**Kick-off: AC servo motor for embroidery machines**

A builder of two-head embroidery machines needs a motor for the machine's main shaft, which it turns through a pulley and toothed belt. It starts, stops and inches all day, so it must be quick and must know its position. We want an AC servo motor with fixed cables. We plan 20,000 a year, built in our own plant with our own tooling. It is a middle-priced product: cost matters, but a failed motor stops a whole machine.

**Performance**
- 2.8 N m continuous and 8.4 N m peak, at up to 2,700 rpm (790 W).
- The customer's separate drive gives three phases from 220 V, 3.9 A continuous and 12.7 A peak. It trips on overload.
- The drive expects 1,000 lines per turn, an index and commutation signals, on a 5 V supply.

**Fit**
- Flange 80 mm square, four M6 cap screws on a 90 mm circle, put in from the motor's side. Pilot 40 h7, 2.5 mm high.
- Shaft 12 h6, projecting 36 mm from the mounting face. The pulley is held by a set screw.
- At most 135 mm behind the mounting face. Only the cables and their exits may pass the 80 mm square, on one side.
- At most 3.2 kg with cables. Each cable at least 1.6 m long, with its plug.

**Loads and life**
- Belt pull 250 N, 18 mm in front of the mounting face; thrust 100 N either way.
- Bearings good for 20,000 hours at full speed.

**Surroundings**
- Lint and oil mist: IP54.
- Air up to 40 °C, no forced cooling. The bracket sheds heat like a 250 x 250 x 6 mm aluminium plate.
- Live parts need 2.5 mm of creepage to earthed metal.

The shaft's seal should be replaceable without opening the motor.

**Design reasoning**

**What the belt and the drive ask for**

At 2,700 rpm the shaft turns at 283 rad/s, so 2.8 N m is 792 W. The drive's 3.9 A must make that torque, which asks for at least 2.8 / 3.9 = 0.72 N m/A.

The belt pulls outside both bearings. With bearing centres 8 and 92.5 mm behind the mounting face, the front one carries 250 x 110.5 / 84.5 = 327 N and the rear one 77 N. The drive's 12.7 A can make 9.16 N m, as worked out below, and that sets the keys and joints.

**Fitting the torque into 135 mm**

An induction motor would be cheap and needs no magnets. But a small unventilated one gives about 10 kPa of shear at the rotor's surface. A rotor 41 mm across would then need a core about 106 mm long. Shields, winding heads and encoder take another 66 mm, and 172 mm is too long. A permanent-magnet rotor 41 mm across and 59 mm long needs 18.0 kPa, which is ordinary for magnets.

A distributed winding has heads of perhaps 20 mm at each end. Coils wound on single teeth reach only 6.9 mm out of the core. Even with a board and a cap over one end, they save some 20 mm in all. So I take twelve teeth with one coil each, and ten poles. The body ends 124.9 mm behind the mounting face.

**Turns, flux and current**

Each coil has 37 turns of 0.8 mm wire, and four in series make a phase of 148 turns. With a winding factor of 0.933 and an estimated 1.1 T in the gap, the constant is 3 x 0.933 x 148 x 1.1 x 0.059 x 0.021 x √2 = 0.80 N m/A. That gives 3.11 N m at 3.9 A. At the peak the iron begins to saturate. Cores 54 mm long would then make an estimated 0.66 N m/A, or 8.38 N m at 12.7 A, just short of the 8.4 N m asked. So both cores are 59 mm long, which gives 8.38 x 59 / 54 = 9.16 N m. At full speed the motor generates about 48 x 2.7 = 130 V between lines, well under 220 V.

Both cores are stamped from 0.5 mm M400-50A, 118 sheets each; progressive dies pay at over two million sheets a year of each kind. The rotor's sheets have ten flats between thin ridges. The ridges place the magnets and take their torque, and an aramid wrap holds everything in. The mechanical gap is 0.5 mm. The rotor is made as two packs of one sheet, the second turned over. This staggers the poles by 3°, half of the 6° cogging period of twelve slots and ten poles.

**Keeping 220 V off the iron**

PET liners stand 2.6 mm out of the core at each end. With the film's 0.25 mm edge, the path from wire to core is 2.85 mm. Moulded PA6-GF30 insulators shut the liners' ends into rebates, and extruded wedges close the slots. A ring board behind the winding joins 24 terminal pins into the star, so no coil ends are joined by hand. A moulded cap keeps the pins away from the housing.

**A body that grips the core, hot and cold**

A die-cast tub would save one joint. But 1.5° of draft over 80 mm leaves 2.1 mm per side to turn away inside, where the finished outer wall over the core is as thin as 2.25 mm. So the housing is a 6063-T6 extrusion, sawn and bored, between two die-cast A380 shields. The extrusion brings the tie-screw ports, the keyway and the corner channels at no extra cost. An M6 head has about 0.25 mm to the channel's wall.

Sheets of 75.1 ±0.045 in a 75 JS7 bore give 0.04 to 0.16 mm of grip. At 160 °C the bore has grown by 75 x 23.5e-6 x 140 = 0.25 mm, so the stator drops in. In service the warm housing gives back about 0.06 mm, more than the loosest pair has. A key on every sheet, bedded in epoxy, therefore carries the torque: 9.16 / 0.038 = 241 N.

Four M4 x 90 screws pull the body together, with 6 mm of thread in the rear shield. Even at 1 kN each, friction holds 4 x 1,000 x 0.15 x 0.037 = 22 N m.

**Shaft and bearings under the belt**

The C45 shaft steps from 12 mm to 14 mm at the seal and 15 mm at the front bearing, so a 6202 is the natural choice there. The pulley's shoulder lies 0.5 mm ahead of the pilot, so a hub pushed home stays clear. The grinding relief beside it, 11.5 mm across, sees 250 x 15 / 149 = 25 MPa in bending, and 31 MPa in torsion at the peak. Tripled for the groove's sharp corners, they make 3 x √(25² + 3 x 31²) = 178 MPa together, under C45's fatigue strength of about 260 MPa. A flat takes the pulley's set screw.

The front bearing floats, pressed by a wave washer with about 85 N. The rear 6201 is held both ways, by a ring on the shaft and a screwed plate on its outer ring, so the code disc keeps its place. The front bearing's equivalent load is about 360 N: (7,650 / 360)³ = 9,600 million turns, or 59,000 hours. The smaller rear one, with thrust and washer together, also sees about 360 N and reaches 41,000 hours.

**Reading the shaft within hundredths**

A glass disc sits on a brass hub on the shaft's tail, clocked by flats. The sensor could hang from its circuit board, but the board's screw holes alone allow 0.1 mm of shift each way. Instead it is dowelled to a die-cast carrier, whose spigot turns in a window bored together with the bearing's seat. The sensor then stands within 0.06 mm of its tracks. The carrier swings 12° each way to match the signals to the rotor's poles.

**Heat at the rear end**

At 2.8 N m the motor draws 2.8 / 0.80 = 3.5 A. Copper then loses 3 x 3.5² x 0.776 = 29 W cold, and more when hot. With iron and friction I estimate 76 W. At 1.5 W/K the body stands 51 K above the air, and the rear end comes near 100 °C. So the sensor is of a 115 °C grade, and the board's parts of 125 °C. Bare aluminium at 91 °C burns at a touch, so the machine must have a guard round the motor that lets the air through.

**Cables, lint and earth**

The power cable has four cores of 0.75 mm². Its moulded grommet is trapped in the seam between housing and rear shield, with a square anchor inside against pull and twist. The feedback cable leaves through a notch in the encoder cover and is held by a P-clip. An NBR gasket seals the cover and a lip seal the shaft. The seal's seat opens to the front, so it is changed from outside. The earth core has its own screw in the housing, so the rear shield comes off without a power core on it. The housing's bore and ends stay free of anodising, so earth reaches the core and both shields.

**Putting it together, and apart**

1. Stack, insulate and wind the stator, add board and cap, and varnish.
2. Shrink it into the housing; connect the power cable in the open end.
3. Build and balance the rotor, fit its bearings, and fix it in the rear shield.
4. Lead it into the stator with a rod screwed into the M4 thread of its drive end, against the magnets' pull. Tighten the tie screws.
5. Fit carrier, disc, sensor and board; plug in the feedback cable; trim the carrier; close the cover.

Behind the front bearing 3 mm is left for a puller's claws.

**Check against the brief**

- 2.8 N m continuous: 3.11 N m estimated, 11% in hand; to be tested.
- 8.4 N m peak: not shown. 9.16 N m is estimated, but with the magnets at 80 °C, and the body alone reaches 91 °C. Both torques must be worked out for a hot rotor, and tested.
- Quick: at 8.4 N m the bare rotor, about 0.00012 kg m², reaches full speed in 0.00012 x 283 / 8.4 = 0.004 s. The machine's inertia must be asked for.
- 2,700 rpm from 220 V: met at the continuous torque, with 130 V generated. At peak current the winding's inductance takes much more voltage, so peak torque at full speed is to be tested.
- 1,000 lines, index, commutation, 5 V: met.
- Flange, pilot, shaft: met as given.
- Length: met, 124.9 mm of 135 mm. Square: met; the power grommet stands 2.5 mm out, on the cables' side.
- Mass: met, about 3.0 kg of 3.2 kg with cables.
- Cables: met, the shorter one is about 1.9 m, for 1.6 m asked.
- Belt pull and thrust: met, by the shaft's stress and the bearings' life.
- Bearings: fatigue life met, 41,000 hours at the worse one against 20,000. Grease life near 100 °C is to be tested.
- Creepage: not surely met from wire to core. A core 0.25 mm too long, with the liners pushed forward, leaves 64.2 - 59.25 - 2.7 + 0.25 = 2.5 mm at the rear, and nothing for the liners' own tolerance. Liners and rebates must grow. At the ring board it depends on how the tracks are laid, and is to be tested.
- Air of 40 °C without a fan: not shown. Near 100 °C the power cable's 105 °C grade has little in hand, and NBR, good for about 100 °C, nothing. Both need a hotter grade, then a test with the guard on, since it slows the air.
- IP54: to be tested. The housing's two joints are metal on metal, and the power cable leaves at one of them. Both need sealant, which isn't in the model yet.
- Seal changed from outside: met.
- Cost: not costed, and must be before release.

Besides the changes and tests named above, one miss and one trade-off remain. There is no temperature sensor, so the winding relies on the drive's overload trip. That trip can't feel lint smothering the housing, so a thermal switch in the winding must stop the drive; its wiring has to be worked out, and may cost two more cores. The brief names no input for it on the drive, so one must be agreed with the customer. And each encoder must be trimmed by hand.

**Open points**

- Guarding the winding against heat when lint smothers the housing is missed: the model that follows has no thermal switch yet, and that holds up its release.
- The guard is the machine builder's to make, and must be agreed before the first delivery.

design.py (build123d, millimetres) builds the pieces and their assembly, and ends with product, the parts list, where each made piece names the folder of its shop programs. Its other words: bodies: what moves as one, the first standing still; joins: how the copies of a body hold; joints: a tree, each at 0 in the pose drawn; flexible: thin and springy; cables: drawn only; order: each copy with the way it comes from, and how far; show: about six seconds of the product at work; stands: false if it is held, hung or bolted down; mounted: what a wall, door or bench holds; set: formed after fitting; part_of: the larger machine; in_place: wound, tied or threaded where it sits; yearly: how many are made in a year; spec: the ratings, loads, sizes and flows of such a product; drives: what moves each axis; tolerances: datums, sizes and fits that matter, by piece. Part 1 of 3:

FILE: design.py
"""80 mm flange AC servo motor for embroidery machines: 2.8 N m, 2,700 rpm, 1,000-line encoder.

Every piece on the axis is built with its z along the shaft (pointing to the rear) and its y up.
"""
import functools
import math

from build123d import *


# ---------------------------------------------------------------- frame
FRAME = 80
AXIS_HEIGHT = FRAME / 2
FLANGE_T, FLANGE_R = 10, 6
HOUSING_L, SHIELD_T, COVER_L = 80, 9, 25.5
GASKET_T, GASKET_GAP = 0.5, 0.4  # free and squeezed
LOBE, LOBE_R, CHANNEL_R = 53, 0.8, 5.5  # the corner channels clear an M6 cap screw
GROOVES, GROOVE_W, GROOVE_DEPTH = (18.4, 23.6), 2.7, 1
PILOT_D, PILOT_H = 40, 2.5  # 40 h7, for the machine's motor bracket
MOUNT_PCD, MOUNT_HOLE = 90, 6.6  # 80-frame servo face: four holes for M6 on PCD 90
TIE_AT, TIE_L, TIE_HOLE = (-22.5, 35), 90, 4.5  # M4 tie screws, pinwheel
TIE_HEAD_BORE, TIE_HEAD_DEPTH = 7.5, 6
DOWEL_D, DOWEL_L = 4, 10
DOWEL_PORT, DOWEL_DEPTH, DOWEL_PLAY, DOWEL_GRIP = 3.8, 5, 0.2, 0.02
RAW_BORE, FRONT_REGISTER, REAR_REGISTER = 73.4, 74.4, 75.2
SPIGOT_H, SPIGOT_PLAY, POCKET_D = 2.5, 0.06, 70
LOBE_POCKET_D, LOBE_POCKET_DEPTH = 5, 7  # cored out under the housing's lobes
BAY_AT, BAY_W, CORNER_BAY_W, CORNER_BAY_R = (15.5, 37.5), 5.5, 13, 38
LEAD_IN = 0.5
STOCK, DRAFT, CORE_DRAFT, CAST_FILLET = 0.5, 1.5, 4, 1  # die castings

X_HOUSING = FLANGE_T
X_SHIELD = X_HOUSING + HOUSING_L
X_BACK = X_SHIELD + SHIELD_T
X_COVER = X_BACK + GASKET_GAP
X_END = X_COVER + COVER_L

# ---------------------------------------------------------------- bearings and shields
FRONT_BEARING, REAR_BEARING = (15, 35, 11), (12, 32, 10)  # 6202 and 6201: bore, outside, width
BEARING_GRIP, SEAT_PLAY = 0.01, 0.01  # journals m5, for bearings with C3 clearance; seats H7
X_FRONT_BEARING, WAVE_GAP = 2.5, 1.2
SEAL, SEAL_GRIP, X_SEAL, SEAL_LIP_D = (14, 22, 3), 0.2, -PILOT_H, 18
FRONT_BOSS_D, FRONT_FLOOR = 40.5, 3.5
RIB_W, RIB_H, RIB_AT = 3.5, 3.5, 27
LAND_D, LAND_H, LAND_EDGE, LAND_PLAY, WINDOW_D = 53, 1.5, 0.3, 0.1, 26
REAR_FLOOR, REAR_SHOULDER, REAR_BOSS_D = 7, 7.5, 38
PAD_D, PAD_TOP, COVER_PAD_TOP, COVER_THREAD = 6.5, 3, -2, 8
RETAINER_T, RETAINER_BORE, RETAINER_EAR_D, RETAINER_NIP = 2, 27, 7, 0.1  # the bearing stands proud of its boss by the nip
RETAINER_SCREW_R, RETAINER_ANGLE, RETAINER_SCREW_L, SINK_D, SINK_DEPTH = 19.5, 45, 16, 6.72, 0.1  # ISO 10642 M3, just under the land
SHAFT_RING_GROOVE, SHAFT_RING_T = (11.5, 1.1), 1  # DIN 471 12 x 1
EARTH_AT, EARTH_ANGLE, EARTH_THREAD, EARTH_BAY_R = (21.3, 34.8), 230, 8, 3.65  # on the housing's end, so that no lead is fast to the rear shield
REAR_BOSS_END = REAR_SHOULDER - REAR_BEARING[2] + RETAINER_NIP
X_REAR_BEARING = X_SHIELD + REAR_SHOULDER - REAR_BEARING[2]
X_SHAFT_RING = X_SHIELD + REAR_SHOULDER
X_LAND = X_BACK + LAND_H

# ---------------------------------------------------------------- cover and cable exits
COVER_W, COVER_LOBE, COVER_LOBE_R, COVER_CHANNEL_R, COVER_EDGE_R = 60, 40, 2.5, 4, 1.2
COVER_WALL, COVER_DRAFT, COVER_CORE_DRAFT = 2, 1, 2
COVER_SCREW_AT, COVER_SCREW_L, COVER_BOSS_D = (-16.5, 26), 30, 6
RECESS_AT, RECESS_DEPTH, RECESS_R = (-12, 21.5), 3, 3.5
M3_CLEAR, M3_DRILL, M4_DRILL = 3.4, 2.5, 3.3
POWER_D, FEEDBACK_D, SLEEVE_D = 7.5, 7, 8
GROMMET_D, GROMMET_NECK, GROMMET_LIP, GROMMET_SQUEEZE = 15, 10, 11.5, 0.3
RELIEF_W, RELIEF_TOP = 14, 37.2  # room for the power grommet's anchor
ANCHOR_W, ANCHOR_L, ANCHOR_FOOT, ANCHOR_KEY_L, ANCHOR_KEY_FOOT = 13, 12, 35.8, 9, 34
CLIP_T, CLIP_W, CLIP_TAIL, CLIP_TABS, CLIP_AT = 1.3, 7, 15, 3.5, (-10, 36)  # the loop's band, and both tabs together
CLIP_SCREW_L, CLIP_THREAD, CLIP_SQUEEZE = 8, 6.2, 0.4
X_FEEDBACK = X_BACK + CLIP_T + SLEEVE_D / 2
SLEEVE_BEND_R, SLEEVE_BEND, SLEEVE_LEAN = 22, 30, 25

# ---------------------------------------------------------------- stator: 12 slots
SHEET, SHEETS = 0.5, 118  # the die stacks to a length within 0.25, with a sheet more or less
STACK = SHEET * SHEETS
X_CORE = 16.5
X_CORE_END = X_CORE + STACK
STATOR_D, STATOR_BORE, SHRINK_FIT = 75, 42, 0.1
BLANK_TOLERANCE = 0.045  # plus or minus, on the sheet's outside diameter; the housing's seat is JS7
KEY_ANGLE, KEY_W, KEY_TOP, KEY_R, KEY_PLAY = 66, 3, 38.7, 0.5, 0.5  # carries the torque when the hot housing eases its grip
TEETH, FIRST_TOOTH = 12, 105
TOOTH_W, TIP_BACK, SLOT_BOTTOM, SLOT_MOUTH, SLOT_R = 5.5, 22.2, 32.6, 2.2, 0.5
PEG_R, PEG_HOLE, PEG_D, PEG_L, PEGS = 34.2, 2.5, 2.3, 2.5, 3
LINER_T, LINER_PROUD, LINER_LIP = 0.25, 2.6, 2  # from wire to core is 2.8 along any surface; the 220 V drive asks 2.5
WEDGE_T, WEDGE_PLAY, WEDGE_END = 0.7, 0.05, 33.3
INSULATOR_D, REBATE, INSULATOR_EDGE_R, TOOTH_GROOVE = 72.2, LINER_PROUD + 0.1, 0.8, (2.7, 2)
INSULATOR_T = REBATE + INSULATOR_EDGE_R
INNER_WALL, COIL_STOP = (1.1, 8, 7), (1.85, 5.6, 7)  # thick, wide, high
OUTER_WALL_T, OUTER_WALL_H, FRONT_WALL_W, REAR_WALL_W = 1.3, 7.5, 11, 5.6
STUD_D, STUD_HOLE, STUD_HEAD_D, STUD_HEAD_H = 1.6, 1.8, 3, 0.6
MOULD_DRAFT = 1
WIRE_D, ENAMEL, WIRE_PITCH, WIRE_BEND_R = 0.8, 0.02, 0.85, 1.2
WIRE_R = WIRE_D / 2 + ENAMEL
# half-turns of each layer, by their places along the tooth: 37 turns, which leave 1.6 mm between two coils for a flat winding needle
LAYERS = (range(19, -1, -1), range(0, 20), range(19, 1, -1), range(4, 20))
LAYER_PITCH, LAYER_SWING = 0.74, 0.33  # in the slots each layer lies in the grooves of the last; the head that climbs to it swings wide
FIRST_PLACE, FIRST_SIDE, FIRST_HEAD = 23.75, TOOTH_W / 2 + LINER_T + WIRE_R, STACK / 2 + INSULATOR_T + WIRE_R  # the first layer lies on liner and insulator
TERMINAL_D, TERMINAL_L, TERMINAL_X, TERMINAL_FLOOR, TERMINAL_GRIP, TERMINAL_BOSS_D = 1.2, 8.5, 34.1, 0.8, 0.04, 3.2
WRAP_QUARTERS, WRAP_PITCH, WRAP_FLAT = 6, 1, 0.1
RING_BOARD_D, RING_BOARD_BORE, RING_BOARD_TOP, RING_BOARD_T, TERMINAL_HOLE, FEED_HOLE = INSULATOR_D, 43, 35.7, 1.2, 1.5, 1.3
FEED_ANGLE, FEED_R, FEED_PITCH, FEED_STAGGER, FEED_TAIL_D, FEED_TAB = 180, 27.1, 3.4, 1.6, 1, (0.5, 2.8, 6.5)
SOCKET_SIZE, SOCKET_WALL, PHASE_PLUG_H = (11.4, 7.5, 3.5), 0.8, 8
CAP_D, CAP_WALL, CAP_H, CAP_SILL, CAP_PLAY = 74.8, 1, 10.8, 8, 0.3  # the cap clears the staked studs by 0.5, and ends 1.2 short of the rear shield
CAP_TURN = KEY_ANGLE + 90  # the stub of the cap's gate, on its -y side, stands in the housing's keyway
GATE_FLAT = 35.8  # on the rear insulator's rim, so that the stub of its gate stays clear of the cap
GUIDE_R, GUIDE_L, GUIDE_GAP, GUIDE_H = 24.6, 8, 2.2, 7.2
X_RING_BOARD = X_CORE_END + OUTER_WALL_H

# ---------------------------------------------------------------- rotor: 10 poles
POLES, ROWS, STAGGER = 10, 2, 3
CORE_BORE, CORE_GRIP, CORE_PLAY, CORE_FLAT = 17, 0.04, 0.04, 17.2  # on one seat: the rings with grip, the packs with play for retaining compound
CORE_KEY_W, CORE_KEY_FOOT, KEYWAY_PLAY, KEYWAY_FLOOR = 3, 7.2, 0.05, 7
STACKING_R, STACKING_HOLE = 12, 2.5
RIDGE_W, RIDGE_TOP, PUNCH_R = 0.8, 20.2, SHEET / 2  # so thin that they saturate, and short little of the magnets' flux
MAGNET_D, MAGNET_EDGE_R, MAGNET_END_PLAY, BOND_LINE, ROTOR_D = 40.6, 0.3, 0.15, 0.05, 41
BALANCE_D, BALANCE_T = 28, 2  # smaller than the front bearing, so that a puller's claws have 3 mm behind it

# ---------------------------------------------------------------- shaft
SHAFT_D, SHAFT_OUT, SHAFT_PLAY = 12, 36, 0.01  # 12 h6
FLAT_L, FLAT_DEPTH, FLAT_ANGLE = 30, 1, 60
X_PULLEY_SEAT = -PILOT_H - 0.5  # a hub that is pushed home stays clear of the pilot
COLLAR_D, SHOULDER_D, HUB_SEAT_D, HUB_PLAY = 20, 16, 8, 0.02
X_HUB, X_TAIL = 100, 111
INDEX_FLAT, X_INDEX_FLAT, INDEX_RUN_OUT_R = 0.5, 102.7, 2.5  # flats on shaft, hub and disc clock the tracks to the magnets
RELIEF_GROOVE_W, RELIEF_GROOVE_DEPTH = 1, 0.25  # run-out for the grinding wheel
END_THREAD, END_DRILL, END_SINK, TAIL_SINK = 10, 13, 5, 3.5  # M4 in the drive end

# ---------------------------------------------------------------- encoder
HUB_D, HUB_NECK_D, HUB_SHOULDER, SET_SCREW_Z, SET_SCREW_ANGLES = 16, 11, 7.5, 4.2, (0, 60)
DISC_D, DISC_T, DISC_PLAY = 30, 1, 0.04
CARRIER_D, CARRIER_T, CARRIER_BORE, CARRIER_TOP, CARRIER_PLAY = 51, 2, 22, 17, 0.02
CARRIER_SCREW_R, CARRIER_SWING, WASHER_T = 21.5, 12, 0.5
POST_R, POST_ANGLE, POST_D, POST_H, POST_HOLE = 20, 35, 4.6, 11.5, 1.75
POST_DEPTH = 6.5
BOARD_D, BOARD_TOP, BOARD_HOLE, BOARD_NOTCH, PCB_T = 46, 15, 2.4, 6, 1.6
SENSOR_W, SENSOR_IN, SENSOR_OUT, SENSOR_H, SENSOR_GAP = 14, 10, 21.5, 7.7, 0.5
SENSOR_SEAT, SEAT_W, EAR_T, EAR_IN, EAR_X, EAR_DOWEL_Y, EAR_SCREW_Y, EAR_HOLE = 3.5, 5, 3, 12.5, 9.6, -15, -19.2, 2.4
SENSOR_DOWEL_D, SENSOR_DOWEL_L, SENSOR_DOWEL_PLAY = 2.5, 6, 0.02  # with the spigot they set the sensor within 0.06 of the tracks
SENSOR_PINS, SENSOR_PITCH, SENSOR_PIN_Y, SENSOR_PIN_D, SENSOR_PIN_HOLE = 8, 1.6, -19, 0.5, 0.7
WAYS, HEADER_PITCH, HEADER_W, HEADER_DEPTH, HEADER_H = 15, 1, 17, 4.3, 2.9  # on the SH land pattern
HEADER_MOUTH, PLUG_IN, PLUG_OUT, HEADER_WALL = 14.2, 3, 2, 0.5
X_DISC = X_HUB + HUB_SHOULDER
X_BOARD = X_LAND + POST_H
FEEDBACK_PLUG, POWER_PLUG = (3, 5, 4.14, 24), (2, 2, 4.2, 19.6)  # columns, rows, pitch, length: Mini-Universal MATE-N-LOK and Mini-Fit


def polar(r, angle):
    return r * math.cos(math.radians(angle)), r * math.sin(math.radians(angle))


def turned(point, angle):
    v = Vector(point).rotate(Axis.Z, angle)
    return v.X, v.Y


def pinwheel(point):
    return [turned(point, 90 * k) for k in range(4)]


def lean(height, angle):
    return height * math.tan(math.radians(angle))


MOUNT_HOLES = pinwheel(polar(MOUNT_PCD / 2, 45))
TIES = pinwheel(TIE_AT)
EARTH_LOBE, DOWEL_AT, *SPARE_LOBES = pinwheel((-TIE_AT[0], TIE_AT[1]))
COVER_SCREWS = pinwheel(COVER_SCREW_AT)
CARRIER_SCREWS = [polar(CARRIER_SCREW_R, a) for a in (0, 180)]
RETAINER_SCREWS = [polar(RETAINER_SCREW_R, RETAINER_ANGLE + a) for a in (0, 180)]
SENSOR_DOWELS, SENSOR_SCREWS = ([(side * EAR_X, y) for side in (1, -1)] for y in (EAR_DOWEL_Y, EAR_SCREW_Y))
POSTS = [polar(POST_R, a + s * POST_ANGLE) for a in (0, 180) for s in (1, -1)]
TOOTH_ANGLES = [FIRST_TOOTH + 360 / TEETH * k for k in range(TEETH)]
HALF_PITCH = 180 / TEETH
PEG_PLACES = [polar(PEG_R, 360 / TEETH + 360 / PEGS * k) for k in range(PEGS)]
SENSOR_LEGS = [((k - (SENSOR_PINS - 1) / 2) * SENSOR_PITCH, SENSOR_PIN_Y) for k in range(SENSOR_PINS)]
SET_SCREW_L = (HUB_D - HUB_SEAT_D) / 2
SET_SCREW_TIPS = (HUB_SEAT_D / 2 - INDEX_FLAT, (HUB_SEAT_D - HUB_PLAY) / 2)


# ================================================================ shared sketches
def section(points, rounded=(), radius=CAST_FILLET):
    """Half section (r, z) to revolve about the axis; the corners numbered in `rounded` get the radius."""
    with BuildSketch(Plane.XZ, mode=Mode.PRIVATE) as half:
        Polygon(*points, align=None)
        corners = [v for v in half.vertices() if any(math.dist((v.X, v.Y), points[k]) < 1e-6 for k in rounded)]
        if corners:
            fillet(corners, radius)
    return half.sketch


def cross(width, lobe, lobe_r, channel_r):
    """A square with a channel in each corner."""
    with BuildSketch(mode=Mode.PRIVATE) as outline:
        Rectangle(width, lobe)
        Rectangle(lobe, width)
        inner = [v for v in outline.vertices() if max(abs(v.X), abs(v.Y)) < width / 2 - 0.1]
        outer = [v for v in outline.vertices() if max(abs(v.X), abs(v.Y)) > width / 2 - 0.1]
        fillet(outer, lobe_r)
        fillet([v for v in outline.vertices() if any(v.distance_to(i) < 1e-6 for i in inner)], channel_r)
    return outline.sketch


def drafted(sketch, start, end, angle, tip_r=0):
    """The sketch drawn from one height to another, its sides leaning in, and its far edge rounded."""
    block = Solid.extrude(sketch.face().moved(Pos(Z=start)), (0, 0, end - start))
    block = block.draft(block.faces().filter_by(Plane.XY, reverse=True), Plane((0, 0, start), z_dir=(0, 0, end - start)), angle)
    return block.fillet(tip_r, edges_at(block, end)) if tip_r else block


def shield_pocket(*more, earth=False):
    """A shield's pocket: round, with two bays under each lobe of the housing; more bays as (width, reach, angle), and one over the earth lug."""
    with BuildSketch(mode=Mode.PRIVATE) as pocket:
        Circle(POCKET_D / 2)
        with Locations(*[Rot(Z=90 * k) * Pos(side * BAY_AT[0], BAY_AT[1]) for k in range(4) for side in (1, -1)]):
            RectangleRounded(BAY_W, 2 * BAY_W, 2.2, align=(Align.CENTER, Align.MAX))
        for width, reach, angle in more:
            with Locations(Rot(Z=angle) * Pos(reach, 0)):
                RectangleRounded(width, width, 2.2, align=(Align.MAX, Align.CENTER))
        if earth:
            with Locations((EARTH_AT[0] + EARTH_BAY_R, EARTH_AT[1] + EARTH_BAY_R)):
                RectangleRounded(4 * EARTH_BAY_R, 5 * EARTH_BAY_R, EARTH_BAY_R, align=Align.MAX)
        fillet([v for v in pocket.vertices() if abs(math.hypot(v.X, v.Y) - POCKET_D / 2) < 1e-6 and abs(v.Y) > 1e-6], 0.6)
    return pocket.sketch


def drilled(d, depth, angle=140):
    """A blind hole with its point, from z = 0 downward."""
    point = d / 2 / math.tan(math.radians(angle / 2))
    return Solid.revolve(section([(0, 0), (d / 2, 0), (d / 2, -depth), (0, -depth - point)]).face(), 360, Axis.Z)


def cored(d, depth):
    """What a tapered pin of the die leaves, from z = 0 downward."""
    return Solid.revolve(section([(0, 0), (d / 2, 0), (d / 2 - lean(depth, CORE_DRAFT + 0.5), -depth), (0, -depth)], [2], 0.8).face(), 360, Axis.Z)


def edges_at(part, z):
    return [e for e in part.edges() if all(abs((e @ t).Z - z) < 1e-4 for t in (0, 0.5, 1))]


def bent_wire(straights):
    """The centre line of a wire: straights at right angles to each other, and a pair of arcs from each to the next."""
    edges = [straights[0]]
    for before, after in zip(straights, straights[1:]):
        into, out, across = before % 1, after % 0, after @ 0 - before @ 1
        radius = across.dot(into)
        reach = math.sqrt(radius**2 + across.length**2 / 2) - radius
        first = Edge.make_tangent_arc(before @ 1, into, before @ 1 + (across + (into - out) * reach) / 2)
        edges += [first, Edge.make_tangent_arc(first @ 1, first % 1, after @ 0), after]
    return Wire(edges)


# ================================================================ front shield
FRONT_SEAT_R = (FRONT_BEARING[1] + SEAT_PLAY) / 2
FRONT_SHOULDER, SEAL_FLOOR = X_FRONT_BEARING - WAVE_GAP, X_SEAL + SEAL[2]
FRONT_BOSS_END = X_FRONT_BEARING + FRONT_BEARING[2]
FRONT_SPIGOT_R = (FRONT_REGISTER - SPIGOT_PLAY) / 2
PILOT_R = (PILOT_D - 0.02) / 2
FRONT_BORE = [(FRONT_SEAT_R + LEAD_IN, FRONT_BOSS_END), (FRONT_SEAT_R, FRONT_BOSS_END - LEAD_IN), (FRONT_SEAT_R, FRONT_SHOULDER),
              (SEAL_LIP_D / 2, FRONT_SHOULDER), (SEAL_LIP_D / 2, SEAL_FLOOR)]
SEAL_BORE = [(SEAL[1] / 2, SEAL_FLOOR), (SEAL[1] / 2, LEAD_IN - PILOT_H), (SEAL[1] / 2 + LEAD_IN, -PILOT_H)]  # the seal is changed from outside


@functools.cache
def front_casting():
    """The front shield as it leaves the die, with stock on the faces that fit."""
    front, back, tip, rim = -STOCK, FLANGE_T + STOCK, -PILOT_H - STOCK, FLANGE_T + SPIGOT_H
    pilot, spigot, seat, seal = PILOT_R + STOCK, FRONT_SPIGOT_R + STOCK, FRONT_SEAT_R - STOCK / 2, SEAL[1] / 2 - STOCK
    with BuildPart() as casting:
        with BuildSketch(Plane.XY.offset(back)):
            RectangleRounded(FRAME, FRAME, FLANGE_R)
        extrude(amount=front - back, taper=DRAFT)
        # pilot and spigot
        revolve(section([(0, tip), (pilot, tip), (pilot + lean(PILOT_H, CORE_DRAFT), front), (spigot + lean(SPIGOT_H, CORE_DRAFT), back), (spigot, rim), (0, rim)]))
        # pocket for the coil heads, and the bearing boss in it
        add(drafted(shield_pocket(*[(CORNER_BAY_W, CORNER_BAY_R, 45 + 90 * k) for k in range(4)]), rim, FRONT_FLOOR, CORE_DRAFT, CAST_FILLET), mode=Mode.SUBTRACT)
        root_r = FRONT_BOSS_D / 2 + lean(FRONT_BOSS_END - FRONT_FLOOR, 2 * DRAFT)
        revolve(section([(0, FRONT_FLOOR), (root_r + CAST_FILLET, FRONT_FLOOR), (root_r, FRONT_FLOOR + CAST_FILLET), (FRONT_BOSS_D / 2, FRONT_BOSS_END), (0, FRONT_BOSS_END)]))
        with BuildSketch(Plane.XY.offset(FRONT_FLOOR)):
            with PolarLocations(RIB_AT, 4):
                Rectangle(POCKET_D / 2 - FRONT_SEAT_R, RIB_W)
        extrude(amount=RIB_H, taper=CORE_DRAFT + 2)
        # cored bore
        revolve(section([(0, FRONT_BOSS_END), (seat, FRONT_BOSS_END), (seat - lean(FRONT_BEARING[2], 3), FRONT_SHOULDER + STOCK), (SEAL_LIP_D / 2 - STOCK, FRONT_SHOULDER + STOCK),
                         (SEAL_LIP_D / 2 - 1.5 * STOCK, SEAL_FLOOR - STOCK), (seal - lean(SEAL[2], 5), SEAL_FLOOR - STOCK), (seal, tip), (0, tip)], [2, 5], 0.8), mode=Mode.SUBTRACT)
        # pockets that keep the corners thin, and a lead for the dowel
        with Locations(*[(*p, back) for p in (EARTH_LOBE, *SPARE_LOBES)]):
            add(cored(LOBE_POCKET_D, LOBE_POCKET_DEPTH), mode=Mode.SUBTRACT)
        with Locations((*DOWEL_AT, back)):
            add(cored(DOWEL_PORT - 0.2, DOWEL_DEPTH + 1), mode=Mode.SUBTRACT)
        # cored leads for the mounting holes and the tie screws' heads
        with BuildSketch(Plane.XY.offset(front)):
            with Locations(*MOUNT_HOLES):
                Circle((MOUNT_HOLE - STOCK) / 2)
        extrude(amount=back - front, taper=3, mode=Mode.SUBTRACT)
        with Locations(*[Location((*p, front), (180, 0, 0)) for p in TIES]):
            add(cored(TIE_HEAD_BORE - STOCK, TIE_HEAD_DEPTH), mode=Mode.SUBTRACT)
    return casting.part


def make_front_shield():
    rim = FLANGE_T + SPIGOT_H
    with BuildPart() as shield:
        add(front_casting())
        # mounting face and pilot
        revolve(section([(0, -PILOT_H), (PILOT_R - LEAD_IN, -PILOT_H), (PILOT_R, LEAD_IN - PILOT_H), (PILOT_R, 0), (FRAME, 0), (FRAME, -2 * PILOT_H), (0, -2 * PILOT_H)]), mode=Mode.SUBTRACT)
        # joint face and spigot
        revolve(section([(FRONT_SPIGOT_R - LEAD_IN, rim), (FRONT_SPIGOT_R, rim - LEAD_IN), (FRONT_SPIGOT_R, FLANGE_T), (FRAME, FLANGE_T), (FRAME, rim)]), mode=Mode.SUBTRACT)
        # seats of bearing and seal
        revolve(section([(0, FRONT_BOSS_END), *FRONT_BORE, *SEAL_BORE, (0, -PILOT_H)]), mode=Mode.SUBTRACT)
        with Locations(*MOUNT_HOLES):
            Hole(MOUNT_HOLE / 2)
        with Locations(*[Location((*p, 0), (180, 0, 0)) for p in TIES]):
            CounterBoreHole(TIE_HOLE / 2, TIE_HEAD_BORE / 2, TIE_HEAD_DEPTH)
        with Locations((*DOWEL_AT, FLANGE_T)):
            add(drilled(DOWEL_D - DOWEL_GRIP, DOWEL_DEPTH), mode=Mode.SUBTRACT)
            add(drilled(DOWEL_PORT, DOWEL_DEPTH + 1), mode=Mode.SUBTRACT)
    return shield.part


# ================================================================ housing
HOUSING_BORE = [(REAR_REGISTER / 2 + LEAD_IN, HOUSING_L), (REAR_REGISTER / 2, HOUSING_L - LEAD_IN), (REAR_REGISTER / 2, X_CORE_END - X_HOUSING + LEAD_IN),
                (STATOR_D / 2, X_CORE_END - X_HOUSING), (STATOR_D / 2, X_CORE - X_HOUSING), (FRONT_REGISTER / 2, X_CORE - X_HOUSING),
                (FRONT_REGISTER / 2, LEAD_IN), (FRONT_REGISTER / 2 + LEAD_IN, 0)]


def housing_profile():
    """The extruded section: four grooves in each face, a port in each corner of a lobe but the earth screw's, and a keyway for the stator."""
    with BuildSketch(mode=Mode.PRIVATE) as profile:
        add(cross(FRAME, LOBE, LOBE_R, CHANNEL_R))
        groove_r = (GROOVE_W**2 / 4 + GROOVE_DEPTH**2) / (2 * GROOVE_DEPTH)
        with Locations(*[p for g in GROOVES for side in (1, -1) for p in pinwheel((side * g, FRAME / 2 - GROOVE_DEPTH + groove_r))]):
            Circle(groove_r, mode=Mode.SUBTRACT)
        Circle(RAW_BORE / 2, mode=Mode.SUBTRACT)
        with Locations(Rot(Z=KEY_ANGLE) * Pos(KEY_TOP + KEY_PLAY, 0)):
            RectangleRounded(2 * KEY_W, KEY_W + KEY_PLAY, KEY_R, align=(Align.MAX, Align.CENTER), mode=Mode.SUBTRACT)
        with Locations(*TIES):
            Circle(TIE_HOLE / 2, mode=Mode.SUBTRACT)
        with Locations(DOWEL_AT, *SPARE_LOBES):
            Circle(DOWEL_PORT / 2, mode=Mode.SUBTRACT)
    return profile.sketch


def make_housing():
    with BuildPart() as housing:
        extrude(housing_profile(), HOUSING_L)
        revolve(section([(0, HOUSING_L), *HOUSING_BORE, (0, 0)]), mode=Mode.SUBTRACT)
        with Locations((*DOWEL_AT, 0), (*DOWEL_AT, HOUSING_L)):
            Hole((DOWEL_D + DOWEL_PLAY) / 2, DOWEL_DEPTH + 2)
        with Locations((*EARTH_AT, HOUSING_L)):
            add(drilled(M3_DRILL, EARTH_THREAD + 1.5), mode=Mode.SUBTRACT)
            Hole(1.5, EARTH_THREAD)  # M3
        # half of the power cable's exit
        with Locations((0, FRAME / 2, HOUSING_L)):
            Cylinder(GROMMET_NECK / 2, GROMMET_NECK, rotation=(90, 0, 0), mode=Mode.SUBTRACT)
    return housing.part


# ================================================================ rear shield
REAR_SEAT_R = (REAR_BEARING[1] + SEAT_PLAY) / 2
REAR_SPIGOT_R = (REAR_REGISTER - SPIGOT_PLAY) / 2
LAND_R, LAND_TOP = (LAND_D - LAND_PLAY) / 2, SHIELD_T + LAND_H
REAR_BORE = [(REAR_SEAT_R + LEAD_IN, REAR_BOSS_END), (REAR_SEAT_R, REAR_BOSS_END + LEAD_IN), (REAR_SEAT_R, REAR_SHOULDER), (WINDOW_D / 2, REAR_SHOULDER),
             (WINDOW_D / 2, LAND_TOP + STOCK)]


@functools.cache
def rear_casting():
    """The rear shield as it leaves the die, with stock on the faces that fit."""
    front, back, top, rim = -STOCK, SHIELD_T + STOCK, LAND_TOP + STOCK, -SPIGOT_H
    spigot, land, seat, boss_end = REAR_SPIGOT_R + STOCK, LAND_R + STOCK, REAR_SEAT_R - STOCK / 2, REAR_BOSS_END - STOCK
    with BuildPart() as casting:
        add(drafted(cross(FRAME, LOBE, LOBE_R, CHANNEL_R), front, back, DRAFT))
        # spigot, and the land that centres the cover
        revolve(section([(0, rim), (spigot, rim), (spigot + lean(SPIGOT_H, CORE_DRAFT), front), (land + lean(LAND_H, CORE_DRAFT + 2), back), (land, top), (0, top)]))
        # pocket for the wires, with the bearing boss, ribs and screw pads in it
        add(drafted(shield_pocket((RELIEF_W + 1, RELIEF_TOP + lean(SPIGOT_H, CORE_DRAFT), 90), earth=True), rim, REAR_FLOOR, CORE_DRAFT, CAST_FILLET), mode=Mode.SUBTRACT)
        with BuildSketch(Plane.XY.offset(front)):
            with Locations((0, REAR_SPIGOT_R)):
                Rectangle(RELIEF_W + 1, RELIEF_W / 2)
        extrude(amount=rim - front, taper=-2 * CORE_DRAFT, mode=Mode.SUBTRACT)
        root_r = REAR_BOSS_D / 2 + lean(REAR_FLOOR - boss_end, DRAFT)
        revolve(section([(0, REAR_FLOOR), (root_r + CAST_FILLET, REAR_FLOOR), (root_r, REAR_FLOOR - CAST_FILLET), (REAR_BOSS_D / 2, boss_end), (0, boss_end)]))
        with BuildSketch(Plane.XY.offset(REAR_FLOOR)):
            with PolarLocations(RIB_AT, 4, start_angle=45):
                Rectangle(POCKET_D / 2 - REAR_SEAT_R - 1, RIB_W)
        extrude(amount=1 - RIB_H, taper=CORE_DRAFT + 2)
        for points, toward, pad_top, draft in ((COVER_SCREWS, 1, COVER_PAD_TOP, DRAFT), (CARRIER_SCREWS, -1, PAD_TOP, CORE_DRAFT + 1)):
            with BuildSketch(Plane.XY.offset(REAR_FLOOR)):
                with Locations(*[Location((*p, 0), math.degrees(math.atan2(p[1], p[0]))) * Pos(toward * PAD_D / 4, 0) for p in points]):
                    SlotCenterToCenter(PAD_D / 2, PAD_D)
            extrude(amount=pad_top - REAR_FLOOR, taper=draft)
        with BuildSketch(Plane.XY.offset(boss_end)):
            with Locations(*RETAINER_SCREWS):
                Circle(RETAINER_EAR_D / 2)
        extrude(amount=REAR_FLOOR - boss_end, taper=-DRAFT)
        # cored bore
        revolve(section([(0, boss_end), (seat, boss_end), (seat - lean(REAR_SHOULDER - boss_end, 3.2), REAR_SHOULDER - STOCK), (WINDOW_D / 2 - STOCK, REAR_SHOULDER - STOCK),
                         (WINDOW_D / 2 - 1.8 * STOCK, top), (0, top)], [2], 0.8), mode=Mode.SUBTRACT)
        # pockets that keep the lobes thin, and cored leads for the dowel and the screws
        with Locations(*[Location((*p, front), (180, 0, 0)) for p in SPARE_LOBES]):
            add(cored(LOBE_POCKET_D, LOBE_POCKET_DEPTH), mode=Mode.SUBTRACT)
        with Locations(Location((*DOWEL_AT, front), (180, 0, 0))):
            add(cored(DOWEL_PORT - 0.2, DOWEL_DEPTH + 1), mode=Mode.SUBTRACT)
        with Locations(*[Location((*p, front), (180, 0, 0)) for p in TIES]):
            add(cored(M4_DRILL - 0.1, LOBE_POCKET_DEPTH - 1), mode=Mode.SUBTRACT)
        with Locations(*[Location((*p, boss_end), (180, 0, 0)) for p in RETAINER_SCREWS]):
            add(cored(M3_CLEAR - 0.1, LOBE_POCKET_DEPTH), mode=Mode.SUBTRACT)
    return casting.part


def make_rear_shield():
    rim, top = -SPIGOT_H, LAND_TOP + 2 * STOCK
    with BuildPart() as shield:
        add(rear_casting())
        # joint face and spigot
        revolve(section([(REAR_SPIGOT_R - LEAD_IN, rim), (REAR_SPIGOT_R, rim + LEAD_IN), (REAR_SPIGOT_R, 0), (FRAME, 0), (FRAME, rim)]), mode=Mode.SUBTRACT)
        # back face and land
        revolve(section([(0, LAND_TOP), (LAND_R - LAND_EDGE, LAND_TOP), (LAND_R, LAND_TOP - LAND_EDGE), (LAND_R, SHIELD_T), (FRAME, SHIELD_T), (FRAME, top), (0, top)]), mode=Mode.SUBTRACT)
        # end of the boss, and the bearing's seat
        with Locations((0, 0, REAR_BOSS_END)):
            Cylinder(RETAINER_SCREW_R + RETAINER_EAR_D, 2 * STOCK, align=(Align.CENTER, Align.CENTER, Align.MAX), mode=Mode.SUBTRACT)
        revolve(section([(0, REAR_BOSS_END), *REAR_BORE, (0, LAND_TOP + STOCK)]), mode=Mode.SUBTRACT)
        with Locations(*[(*p, LAND_TOP) for p in RETAINER_SCREWS]):
            CounterSinkHole(M3_CLEAR / 2, SINK_D / 2 + SINK_DEPTH, counter_sink_angle=90)
        with Locations(*TIES):
            Hole(2)  # M4
        with Locations(*CARRIER_SCREWS):
            Hole(1.5)  # M3
        # outside the gasket the holes are blind: no dirt gets in, and no screw reaches a live core
        for points, thread in ((COVER_SCREWS, COVER_THREAD), ([CLIP_AT], CLIP_THREAD)):
            with Locations(*[(*p, SHIELD_T) for p in points]):
                add(drilled(M3_DRILL, thread + 1), mode=Mode.SUBTRACT)
                Hole(1.5, thread)  # M3
        with Locations(Location((*DOWEL_AT, 0), (180, 0, 0))):
            add(drilled(DOWEL_D - DOWEL_GRIP, DOWEL_DEPTH), mode=Mode.SUBTRACT)
            add(drilled(DOWEL_PORT, DOWEL_DEPTH + 1), mode=Mode.SUBTRACT)
        # the other half of the power cable's exit
        with Locations((0, FRAME / 2, 0)):
            Cylinder(GROMMET_NECK / 2, GROMMET_NECK, rotation=(90, 0, 0), mode=Mode.SUBTRACT)
    return shield.part


def retainer_corners():
    """A lozenge: each corner with the radius that rounds it about the axis or about a screw."""
    ear, hub = RETAINER_EAR_D / 2, REAR_BOSS_D / 2
    flank = math.acos((hub - ear) / RETAINER_SCREW_R)
    return [(polar(reach, angle + half), radius) for half in (0, 180) for reach, angle, radius in ((hub / math.cos(flank), 0, ear), (hub / math.sin(flank), 90, hub))]


def make_bearing_retainer():
    """Clamps the rear bearing's outer ring in its seat; the screws come through the shield from behind."""
    with BuildPart() as plate:
        with BuildSketch() as outline:
            Polygon(*[p for p, _ in retainer_corners()], align=None)
            for point, radius in retainer_corners():
                fillet(outline.vertices().sort_by_distance((*point, 0))[0], radius)
            Circle(RETAINER_BORE / 2, mode=Mode.SUBTRACT)
        extrude(amount=RETAINER_T)
        with PolarLocations(RETAINER_SCREW_R, 2):
            Hole(1.5)  # M3
    return plate.part


# ================================================================ encoder cover
COVER_REGISTER_DEPTH = 2
COVER_EXIT = X_FEEDBACK - X_COVER


def cover_outline():
    return cross(COVER_W, COVER_LOBE, COVER_LOBE_R, COVER_CHANNEL_R)


def cover_room():
    """The room inside, at the rim: a cross, with a boss round each screw."""
    wall, side = COVER_W / 2 - COVER_WALL, COVER_LOBE / 2 - COVER_WALL - STOCK
    boss_x, boss_y = COVER_SCREW_AT[0] + COVER_BOSS_D / 2, COVER_SCREW_AT[1] - COVER_BOSS_D / 2
    quarter = [((side, side), 3), ((side, wall), 2), ((boss_x, wall), 1.8), ((boss_x, boss_y), 2), ((-side, boss_y), 1.5)]
    with BuildSketch(mode=Mode.PRIVATE) as room:
        Polygon(*[turned(p, 90 * k) for k in range(4) for p, _ in quarter], align=None)
        for point, radius in quarter:
            fillet([v for v in room.vertices() if any(math.dist((v.X, v.Y), p) < 1e-6 for p in pinwheel(point))], radius)
    return room.sketch


@functools.cache
def cover_casting():
    """The cover as it leaves the die, with stock on its rim."""
    inside = COVER_L - COVER_WALL
    with BuildPart() as casting:
        add(drafted(cover_outline(), -STOCK, COVER_L, COVER_DRAFT))
        fillet(casting.edges().group_by(Axis.Z)[-1], COVER_EDGE_R)
        add(drafted(cover_room(), -STOCK, inside, COVER_CORE_DRAFT, 0.6), mode=Mode.SUBTRACT)
        # a recess for each screw head, and the wall behind it
        with BuildSketch(Plane.XY.offset(inside)):
            with Locations(*[Location((*p, 0), 90 * k) for k, p in enumerate(pinwheel(RECESS_AT))]):
                with Locations((COVER_WALL, -COVER_WALL)):
                    RectangleRounded(8.5, 9, 1.5, align=(Align.MAX, Align.MIN))
        extrude(amount=-RECESS_DEPTH, taper=CORE_DRAFT + 2)
        with BuildSketch(Plane.XY.offset(COVER_L - RECESS_DEPTH)):
            with Locations(*[Location((*p, 0), 90 * k) for k, p in enumerate(pinwheel(RECESS_AT))]):
                RectangleRounded(4 * RECESS_R, 4 * RECESS_R, RECESS_R, align=(Align.MAX, Align.MIN))
        extrude(amount=RECESS_DEPTH, taper=-CORE_DRAFT, mode=Mode.SUBTRACT)
        with Locations(*[(*p, COVER_L - RECESS_DEPTH) for p in COVER_SCREWS]):
            add(cored(M3_CLEAR - 0.1, 2.5 * M3_CLEAR), mode=Mode.SUBTRACT)
    return casting.part


def make_cover():
    with BuildPart() as cover:
        add(cover_casting())
        split(bisect_by=Plane.XY)
        Hole(LAND_D / 2, COVER_REGISTER_DEPTH)
        with Locations(*COVER_SCREWS):
            Hole(M3_CLEAR / 2)
        # the feedback cable's notch
        with BuildSketch(Plane.XZ.offset(-COVER_W / 2)):
            SlotCenterToCenter(2 * COVER_EXIT, GROMMET_NECK, rotation=90)
        extrude(amount=2 * COVER_WALL, mode=Mode.SUBTRACT)
    return cover.part


def gasket_outline():
    """The cover's rim, open at each screw."""
    with BuildSketch(mode=Mode.PRIVATE) as outline:
        add(cover_outline())
        with Locations(*[Location((*p, 0), 90 * k) for k, p in enumerate(COVER_SCREWS)]):
            with Locations((M3_CLEAR / 2, -M3_CLEAR / 2)):
                RectangleRounded(4 * M3_CLEAR, 4 * M3_CLEAR, M3_CLEAR / 2, align=(Align.MAX, Align.MIN), mode=Mode.SUBTRACT)
    return outline.sketch


def make_cover_gasket():
    with BuildPart() as gasket:
        extrude(gasket_outline(), GASKET_T)
        Hole(LAND_D / 2)
    return gasket.part


# ================================================================ shaft
X_COLLAR, X_CORE_SEAT, X_SHOULDER = FRONT_BOSS_END, X_CORE - BALANCE_T, X_CORE_END + BALANCE_T + LEAD_IN
# diameter, from, to; the steps rise to the collar from both ends
FRONT_STEPS = [(SHAFT_D - SHAFT_PLAY, -SHAFT_OUT, X_PULLEY_SEAT), (SEAL[0], X_PULLEY_SEAT, X_FRONT_BEARING - LEAD_IN), (FRONT_BEARING[0] + BEARING_GRIP, X_FRONT_BEARING - LEAD_IN, X_COLLAR)]
REAR_STEPS = [(HUB_SEAT_D - HUB_PLAY, X_TAIL, X_HUB), (REAR_BEARING[0] + BEARING_GRIP, X_HUB, X_REAR_BEARING), (SHOULDER_D, X_REAR_BEARING, X_SHOULDER), (CORE_BORE + CORE_GRIP, X_SHOULDER, X_CORE_SEAT)]
RELIEFS = [FRONT_STEPS[0], FRONT_STEPS[2], REAR_STEPS[0], REAR_STEPS[1], REAR_STEPS[3]]
STEP_CHAMFER, KEYWAY_W = 0.4, CORE_KEY_W + KEYWAY_PLAY
X_KEYWAY = X_CORE - 0.2  # the middle of its round end


def stepped(steps):
    """Outline (r, z) of shaft steps from the end inward, each with its lead-in."""
    return [p for d, start, end in steps for p in ((d / 2 - STEP_CHAMFER, start), (d / 2, start + math.copysign(STEP_CHAMFER, end - start)), (d / 2, end))]


def make_shaft():
    with BuildPart() as shaft:
        revolve(section([(0, -SHAFT_OUT), *stepped(FRONT_STEPS), (COLLAR_D / 2, X_COLLAR), (COLLAR_D / 2, X_CORE_SEAT), *stepped(REAR_STEPS)[::-1], (0, X_TAIL)]))
        for d, start, end in RELIEFS:
            root, edge = d / 2 - RELIEF_GROOVE_DEPTH, end + math.copysign(RELIEF_GROOVE_W, start - end)
            revolve(section([(root, end), (root, edge), (d / 2, edge), (d / 2, end)]), mode=Mode.SUBTRACT)
        root, edge = SHAFT_RING_GROOVE[0] / 2, X_SHAFT_RING + SHAFT_RING_GROOVE[1]
        revolve(section([(root, X_SHAFT_RING), (root, edge), (COLLAR_D, edge), (COLLAR_D, X_SHAFT_RING)]), mode=Mode.SUBTRACT)
        # flat for the pulley's set screw
        with Locations((0, SHAFT_D / 2 - FLAT_DEPTH, -SHAFT_OUT)):
            Box(SHAFT_D, SHAFT_D, FLAT_L, align=(Align.CENTER, Align.MIN, Align.MIN), mode=Mode.SUBTRACT)
        # keyway for the rotor packs, open to the rear
        with BuildSketch(Plane((0, KEYWAY_FLOOR, 0), x_dir=(0, 0, 1), z_dir=(0, 1, 0))):
            SlotCenterPoint((X_REAR_BEARING, 0), (X_KEYWAY, 0), KEYWAY_W)
        extrude(amount=CORE_KEY_W, mode=Mode.SUBTRACT)
        # flat for the disc hub's first set screw, square to the keyway
        with BuildSketch(Plane.XZ):
            with Locations((SET_SCREW_TIPS[0], X_INDEX_FLAT - INDEX_RUN_OUT_R)):
                RectangleRounded(HUB_SEAT_D, 2 * HUB_SEAT_D, INDEX_RUN_OUT_R, align=Align.MIN)
        extrude(amount=HUB_SEAT_D, both=True, mode=Mode.SUBTRACT)
        # M4 in the drive end, and a centre in each end
        with Locations(Location((0, 0, -SHAFT_OUT), (180, 0, 0))):
            add(drilled(M4_DRILL, END_DRILL), mode=Mode.SUBTRACT)
            add(drilled(END_SINK, 0.001, 60), mode=Mode.SUBTRACT)
            Hole(2, END_THREAD)
        with Locations((0, 0, X_TAIL)):
            add(drilled(TAIL_SINK, 0.001, 60), mode=Mode.SUBTRACT)
    return shaft.part


# ================================================================ stator
def slot_wall(lip):
    """One side of a slot whose middle lies along +x: from the tooth's tip, lip from its side, to the slot's bottom."""
    side = TOOTH_W / 2
    return [turned(p, -HALF_PITCH) for p in ((TIP_BACK, side + lip), (TIP_BACK, side), (SLOT_BOTTOM, side), (SLOT_BOTTOM, lean(SLOT_BOTTOM, HALF_PITCH)))]


def both_sides(points):
    return [*points, *((x, -y) for x, y in reversed(points) if abs(y) > 1e-6)]


def slot_corners():
    """A slot with its mouth, which opens into the bore."""
    wall = slot_wall(lean(TIP_BACK, HALF_PITCH) - SLOT_MOUTH / 2 / math.cos(math.radians(HALF_PITCH)) - TOOTH_W / 2)
    return both_sides([(STATOR_BORE / 2 - 1, -SLOT_MOUTH / 2), *wall])


def make_stator_lamination():
    with BuildPart() as sheet:
        with BuildSketch(mode=Mode.PRIVATE) as slot:
            Polygon(*slot_corners(), align=None)
            fillet([v for v in slot.vertices() if abs(v.Y) > SLOT_MOUTH], SLOT_R)
        with BuildSketch():
            Circle((STATOR_D + SHRINK_FIT) / 2)
            with Locations(Rot(Z=KEY_ANGLE - FIRST_TOOTH) * Pos(KEY_TOP, 0)):
                RectangleRounded(KEY_W, KEY_W, KEY_R, align=(Align.MAX, Align.CENTER))
            Circle(STATOR_BORE / 2, mode=Mode.SUBTRACT)
            with PolarLocations(0, TEETH, start_angle=HALF_PITCH):
                add(slot.sketch, mode=Mode.SUBTRACT)
            with Locations(*PEG_PLACES):
                Circle(PEG_HOLE / 2, mode=Mode.SUBTRACT)
        extrude(amount=SHEET)
    return sheet.part


LINER_L = STACK + 2 * LINER_PROUD


def liner_profile():
    """Polyester film, folded to the slot."""
    with BuildSketch(mode=Mode.PRIVATE) as profile:
        with BuildLine():
            FilletPolyline(*both_sides(slot_wall(LINER_LIP)), radius=SLOT_R)
            offset(amount=LINER_T, side=Side.LEFT)
        make_face()
    return profile.sketch


def make_slot_liner():
    with BuildPart() as liner:
        extrude(liner_profile(), LINER_L, dir=(0, 0, 1))
    return liner.part


def wedge_profile():
    """Two wings that lie on the liner's lips, under the coils, and a web that parts the coils and stands on the slot's bottom."""
    under, side, web = TIP_BACK + LINER_T, TOOTH_W / 2 + LINER_T + WEDGE_PLAY, WEDGE_T / 2
    over = under + WEDGE_T
    wing = [(under, lean(under, HALF_PITCH)), (under, side + LINER_T), (under + LINER_T, side), (over, side), (over, lean(over, HALF_PITCH) - web / math.cos(math.radians(HALF_PITCH)))]
    with BuildSketch(mode=Mode.PRIVATE) as profile:
        Polygon(*both_sides([*(turned(p, -HALF_PITCH) for p in wing), (WEDGE_END, -web)]), align=None)
    return profile.sketch


def make_slot_wedge():
    """Pushed in after winding, it shuts the slot."""
    with BuildPart() as wedge:
        extrude(wedge_profile(), LINER_L, dir=(0, 0, 1))
    return wedge.part


WRAP_R = TERMINAL_D / 2 + WIRE_R
# a coil's start and its end leave the slot straight, each past the side of its terminal
TERMINALS = [(TERMINAL_X, FIRST_SIDE + WRAP_R), (TERMINAL_X, WRAP_R - FIRST_SIDE - (len(LAYERS) - 1) * LAYER_PITCH)]


def insulator(wall_w):
    """End frame of the winding: a cap on each tooth between walls, and pegs into the core. The liners' ends lie in a rebate under the cap's rounded head."""
    inner = TIP_BACK - INNER_WALL[0]
    with BuildPart() as frame:
        with BuildSketch():
            Circle(INSULATOR_D / 2)
            RegularPolygon(SLOT_BOTTOM, TEETH, major_radius=False, rotation=HALF_PITCH, mode=Mode.SUBTRACT)
        extrude(amount=REBATE)
        with BuildPart(mode=Mode.PRIVATE) as tooth:
            with BuildSketch(Plane.YZ.offset(TIP_BACK)):
                with Locations((0, REBATE)):
                    SlotOverall(TOOTH_W + 2 * LINER_T, 2 * INSULATOR_EDGE_R)
                split(bisect_by=Plane.ZX.offset(REBATE))
                Rectangle(TOOTH_W, REBATE, align=(Align.CENTER, Align.MIN))
            extrude(amount=SLOT_BOTTOM - TIP_BACK)
            with Locations((inner, 0)):
                Box(*INNER_WALL[:2], REBATE, align=(Align.MIN, Align.CENTER, Align.MIN))
            for (thick, wide, high), at in ((INNER_WALL, inner), (COIL_STOP, inner), ((OUTER_WALL_T, wall_w, OUTER_WALL_H), SLOT_BOTTOM)):
                with BuildSketch(Plane.XY.offset(REBATE)):
                    with Locations((at, 0)):
                        Rectangle(thick, wide, align=(Align.MIN, Align.CENTER))
                extrude(amount=high - REBATE, taper=MOULD_DRAFT)
            # cored out from below
            with BuildSketch():
                with Locations(((TIP_BACK + SLOT_BOTTOM) / 2, 0)):
                    SlotOverall(SLOT_BOTTOM - TIP_BACK - 1, TOOTH_GROOVE[0])
            extrude(amount=TOOTH_GROOVE[1], taper=2 * MOULD_DRAFT, mode=Mode.SUBTRACT)
        with PolarLocations(0, TEETH):
            add(tooth.part)
        with Locations(*PEG_PLACES):
            Cone(PEG_D / 2 - 0.1, PEG_D / 2, PEG_L, align=(Align.CENTER, Align.CENTER, Align.MAX))
    return frame.part

def make_front_insulator():
    return insulator(FRONT_WALL_W)


def terminal_frame(stud_l):
    """The rear frame as moulded: two sockets for terminals at each tooth, and three studs that lead the board onto them."""
    sockets = [turned(p, 360 / TEETH * k) for k in range(TEETH) for p in TERMINALS]
    with BuildPart() as frame:
        add(insulator(REAR_WALL_W))
        split(bisect_by=Plane.ZX.offset(-GATE_FLAT))
        with Locations(*[(*p, REBATE) for p in sockets]):
            Cylinder(TERMINAL_BOSS_D / 2, INSULATOR_T - REBATE, align=(Align.CENTER, Align.CENTER, Align.MIN))
        with Locations(*[(*p, INSULATOR_T) for p in sockets]):
            Hole((TERMINAL_D - TERMINAL_GRIP) / 2, INSULATOR_T - TERMINAL_FLOOR)
        with BuildSketch(Plane.XY.offset(REBATE)):
            with Locations(*PEG_PLACES):
                Circle(STUD_HEAD_D / 2)
        extrude(amount=OUTER_WALL_H - REBATE, taper=MOULD_DRAFT)
        with Locations(*[(*p, OUTER_WALL_H) for p in PEG_PLACES]):
            Cone(STUD_D / 2 + 0.02, STUD_D / 2 - 0.02, stud_l, align=(Align.CENTER, Align.CENTER, Align.MIN))
    return frame.part


def make_rear_insulator():
    """Its three studs are melted over the connection board."""
    with BuildPart() as frame:
        add(terminal_frame(RING_BOARD_T))
        with Locations(*[(*p, OUTER_WALL_H + RING_BOARD_T) for p in PEG_PLACES]):
            Cylinder(STUD_HEAD_D / 2, STUD_HEAD_H, align=(Align.CENTER, Align.CENTER, Align.MIN))
    return frame.part


def lead_straights(x, y, terminal):
    """From the slot out to a terminal, and one and a half times round it."""
    hand = math.copysign(1, terminal[1] - y)
    corner = lambda along, k: Vector(*terminal, FIRST_HEAD + k * WRAP_PITCH / 4) + Vector(along, -hand * WRAP_R).rotate(Axis.Z, 90 * hand * k)
    return [(Vector(x + WIRE_BEND_R, y, FIRST_HEAD), corner(WRAP_FLAT / 2, 0)), *((corner(-WRAP_FLAT / 2, k), corner(WRAP_FLAT / 2, k)) for k in range(1, WRAP_QUARTERS + 1))]


def coil_straights():
    """The straight lengths of one tooth's winding, from terminal to terminal: x along the tooth, z from the core's middle.

    The wire steps on by a quarter of its pitch in each corner.
    """
    sides = [(FIRST_PLACE + place * WIRE_PITCH / 2, -(-1) ** (place + layer), layer) for layer, places in enumerate(LAYERS) for place in places]
    z = FIRST_HEAD - WIRE_BEND_R
    straights = [ends[::-1] for ends in lead_straights(sides[0][0], FIRST_SIDE, TERMINALS[0])[::-1]]
    for (x, side, layer), (next_x, _, next_layer) in zip(sides, sides[1:]):
        y, next_y = side * (FIRST_SIDE + layer * LAYER_PITCH), -side * (FIRST_SIDE + next_layer * LAYER_PITCH)
        head, bend = -side * (FIRST_HEAD + next_layer * WIRE_PITCH), side * (WIRE_BEND_R + next_layer * LAYER_PITCH)
        head_x = (x + next_x) / 2 if next_layer == layer else x - (-1) ** layer * LAYER_SWING
        straights += [((x, y, z), (x, y, head + bend)), ((head_x, y - bend, head), (head_x, next_y + bend, head))]
        z = head + bend
    straights += [((next_x, next_y, z), (next_x, next_y, FIRST_HEAD - WIRE_BEND_R)), *lead_straights(next_x, next_y, TERMINALS[1])]
    return [Edge.make_line(*ends) for ends in straights]


def make_coil():
    """37 turns of enamelled wire in four layers. The needle wraps both ends on their terminals; the solder bath strips and joins them."""
    path = bent_wire(coil_straights())
    with BuildPart() as coil:
        with BuildSketch(Plane(path @ 0, z_dir=path % 0)):
            Circle(WIRE_R)
        sweep(path=path, clean=False)
    return coil.part


COIL_STARTS, COIL_ENDS = ([turned(p, a) for a in TOOTH_ANGLES] for p in TERMINALS)
FEED_WAYS = {"W": FEED_R - FEED_PITCH, "U": FEED_R, "V": FEED_R + FEED_PITCH}
FEED_TAILS = {phase: (r, (-1) ** k * FEED_STAGGER) for k, (phase, r) in enumerate(FEED_WAYS.items())}
FEEDS = {phase: turned(p, FEED_ANGLE) for phase, p in FEED_TAILS.items()}
STUDS = [turned(p, FIRST_TOOTH) for p in PEG_PLACES]
GUIDE_ANGLE = math.degrees(math.atan2(COVER_SCREW_AT[1], COVER_SCREW_AT[0]))


def ring_board_outline():
    """Cut flat under the power cable."""
    with BuildSketch(mode=Mode.PRIVATE) as outline:
        Circle(RING_BOARD_D / 2)
        Circle(RING_BOARD_BORE / 2, mode=Mode.SUBTRACT)
        with Locations((0, RING_BOARD_TOP)):
            Rectangle(RING_BOARD_D, RING_BOARD_D, align=(Align.CENTER, Align.MIN), mode=Mode.SUBTRACT)
    return outline.sketch


def make_connection_board():
    """Joins the twelve coils in star, four in series to a phase."""
    with BuildPart() as board:
        with BuildSketch():
            add(ring_board_outline())
            for places, d in ((COIL_STARTS + COIL_ENDS, TERMINAL_HOLE), (FEEDS.values(), FEED_HOLE), (STUDS, STUD_HOLE)):
                with Locations(*places):
                    Circle(d / 2, mode=Mode.SUBTRACT)
        extrude(amount=RING_BOARD_T)
    return board.part


def phase_tongue():
    """The part of the phase plug that enters the header; a missing corner keys it."""
    long, wide = (size - 2 * SOCKET_WALL for size in SOCKET_SIZE[:2])
    with BuildPart(mode=Mode.PRIVATE) as tongue:
        with BuildSketch(Plane.XY.offset(SOCKET_WALL)) as outline:
            with Locations((FEED_R, 0)):
                Rectangle(long, wide)
            chamfer(outline.vertices().sort_by_distance((0, wide, 0))[0], 1.2)
        extrude(amount=SOCKET_SIZE[2] - SOCKET_WALL)
    return tongue.part


def make_phase_header():
    """Three tabs in a shroud, which stands through the winding cap."""
    with BuildPart() as header:
        with Locations((FEED_R, 0)):
            Box(*SOCKET_SIZE, align=(Align.CENTER, Align.CENTER, Align.MIN))
        add(phase_tongue(), mode=Mode.SUBTRACT)
        with Locations(*[(r, 0) for r in FEED_WAYS.values()]):
            Box(*FEED_TAB, align=(Align.CENTER, Align.CENTER, Align.MIN))
        with Locations(*FEED_TAILS.values()):
            Cylinder(FEED_TAIL_D / 2, RING_BOARD_T + 0.8, align=(Align.CENTER, Align.CENTER, Align.MAX))
    return header.part


def make_phase_plug():
    """Pushed on along the motor's axis; the cores leave at its side."""
    with BuildPart() as plug:
        add(phase_tongue())
        with Locations((FEED_R, 0, SOCKET_SIZE[2])):
            Box(*SOCKET_SIZE[:2], PHASE_PLUG_H - SOCKET_SIZE[2], align=(Align.CENTER, Align.CENTER, Align.MIN))
        with Locations(*[(r, 0) for r in FEED_WAYS.values()]):
            Box(*FEED_TAB, align=(Align.CENTER, Align.CENTER, Align.MIN), mode=Mode.SUBTRACT)
    return plug.part


def cap_room():
    wall_r, inside = CAP_D / 2 - CAP_WALL, CAP_H - CAP_WALL
    return section([(0, 0), (wall_r, 0), (wall_r - lean(inside, MOULD_DRAFT), inside), (0, inside)], [2], CAP_WALL / 2)
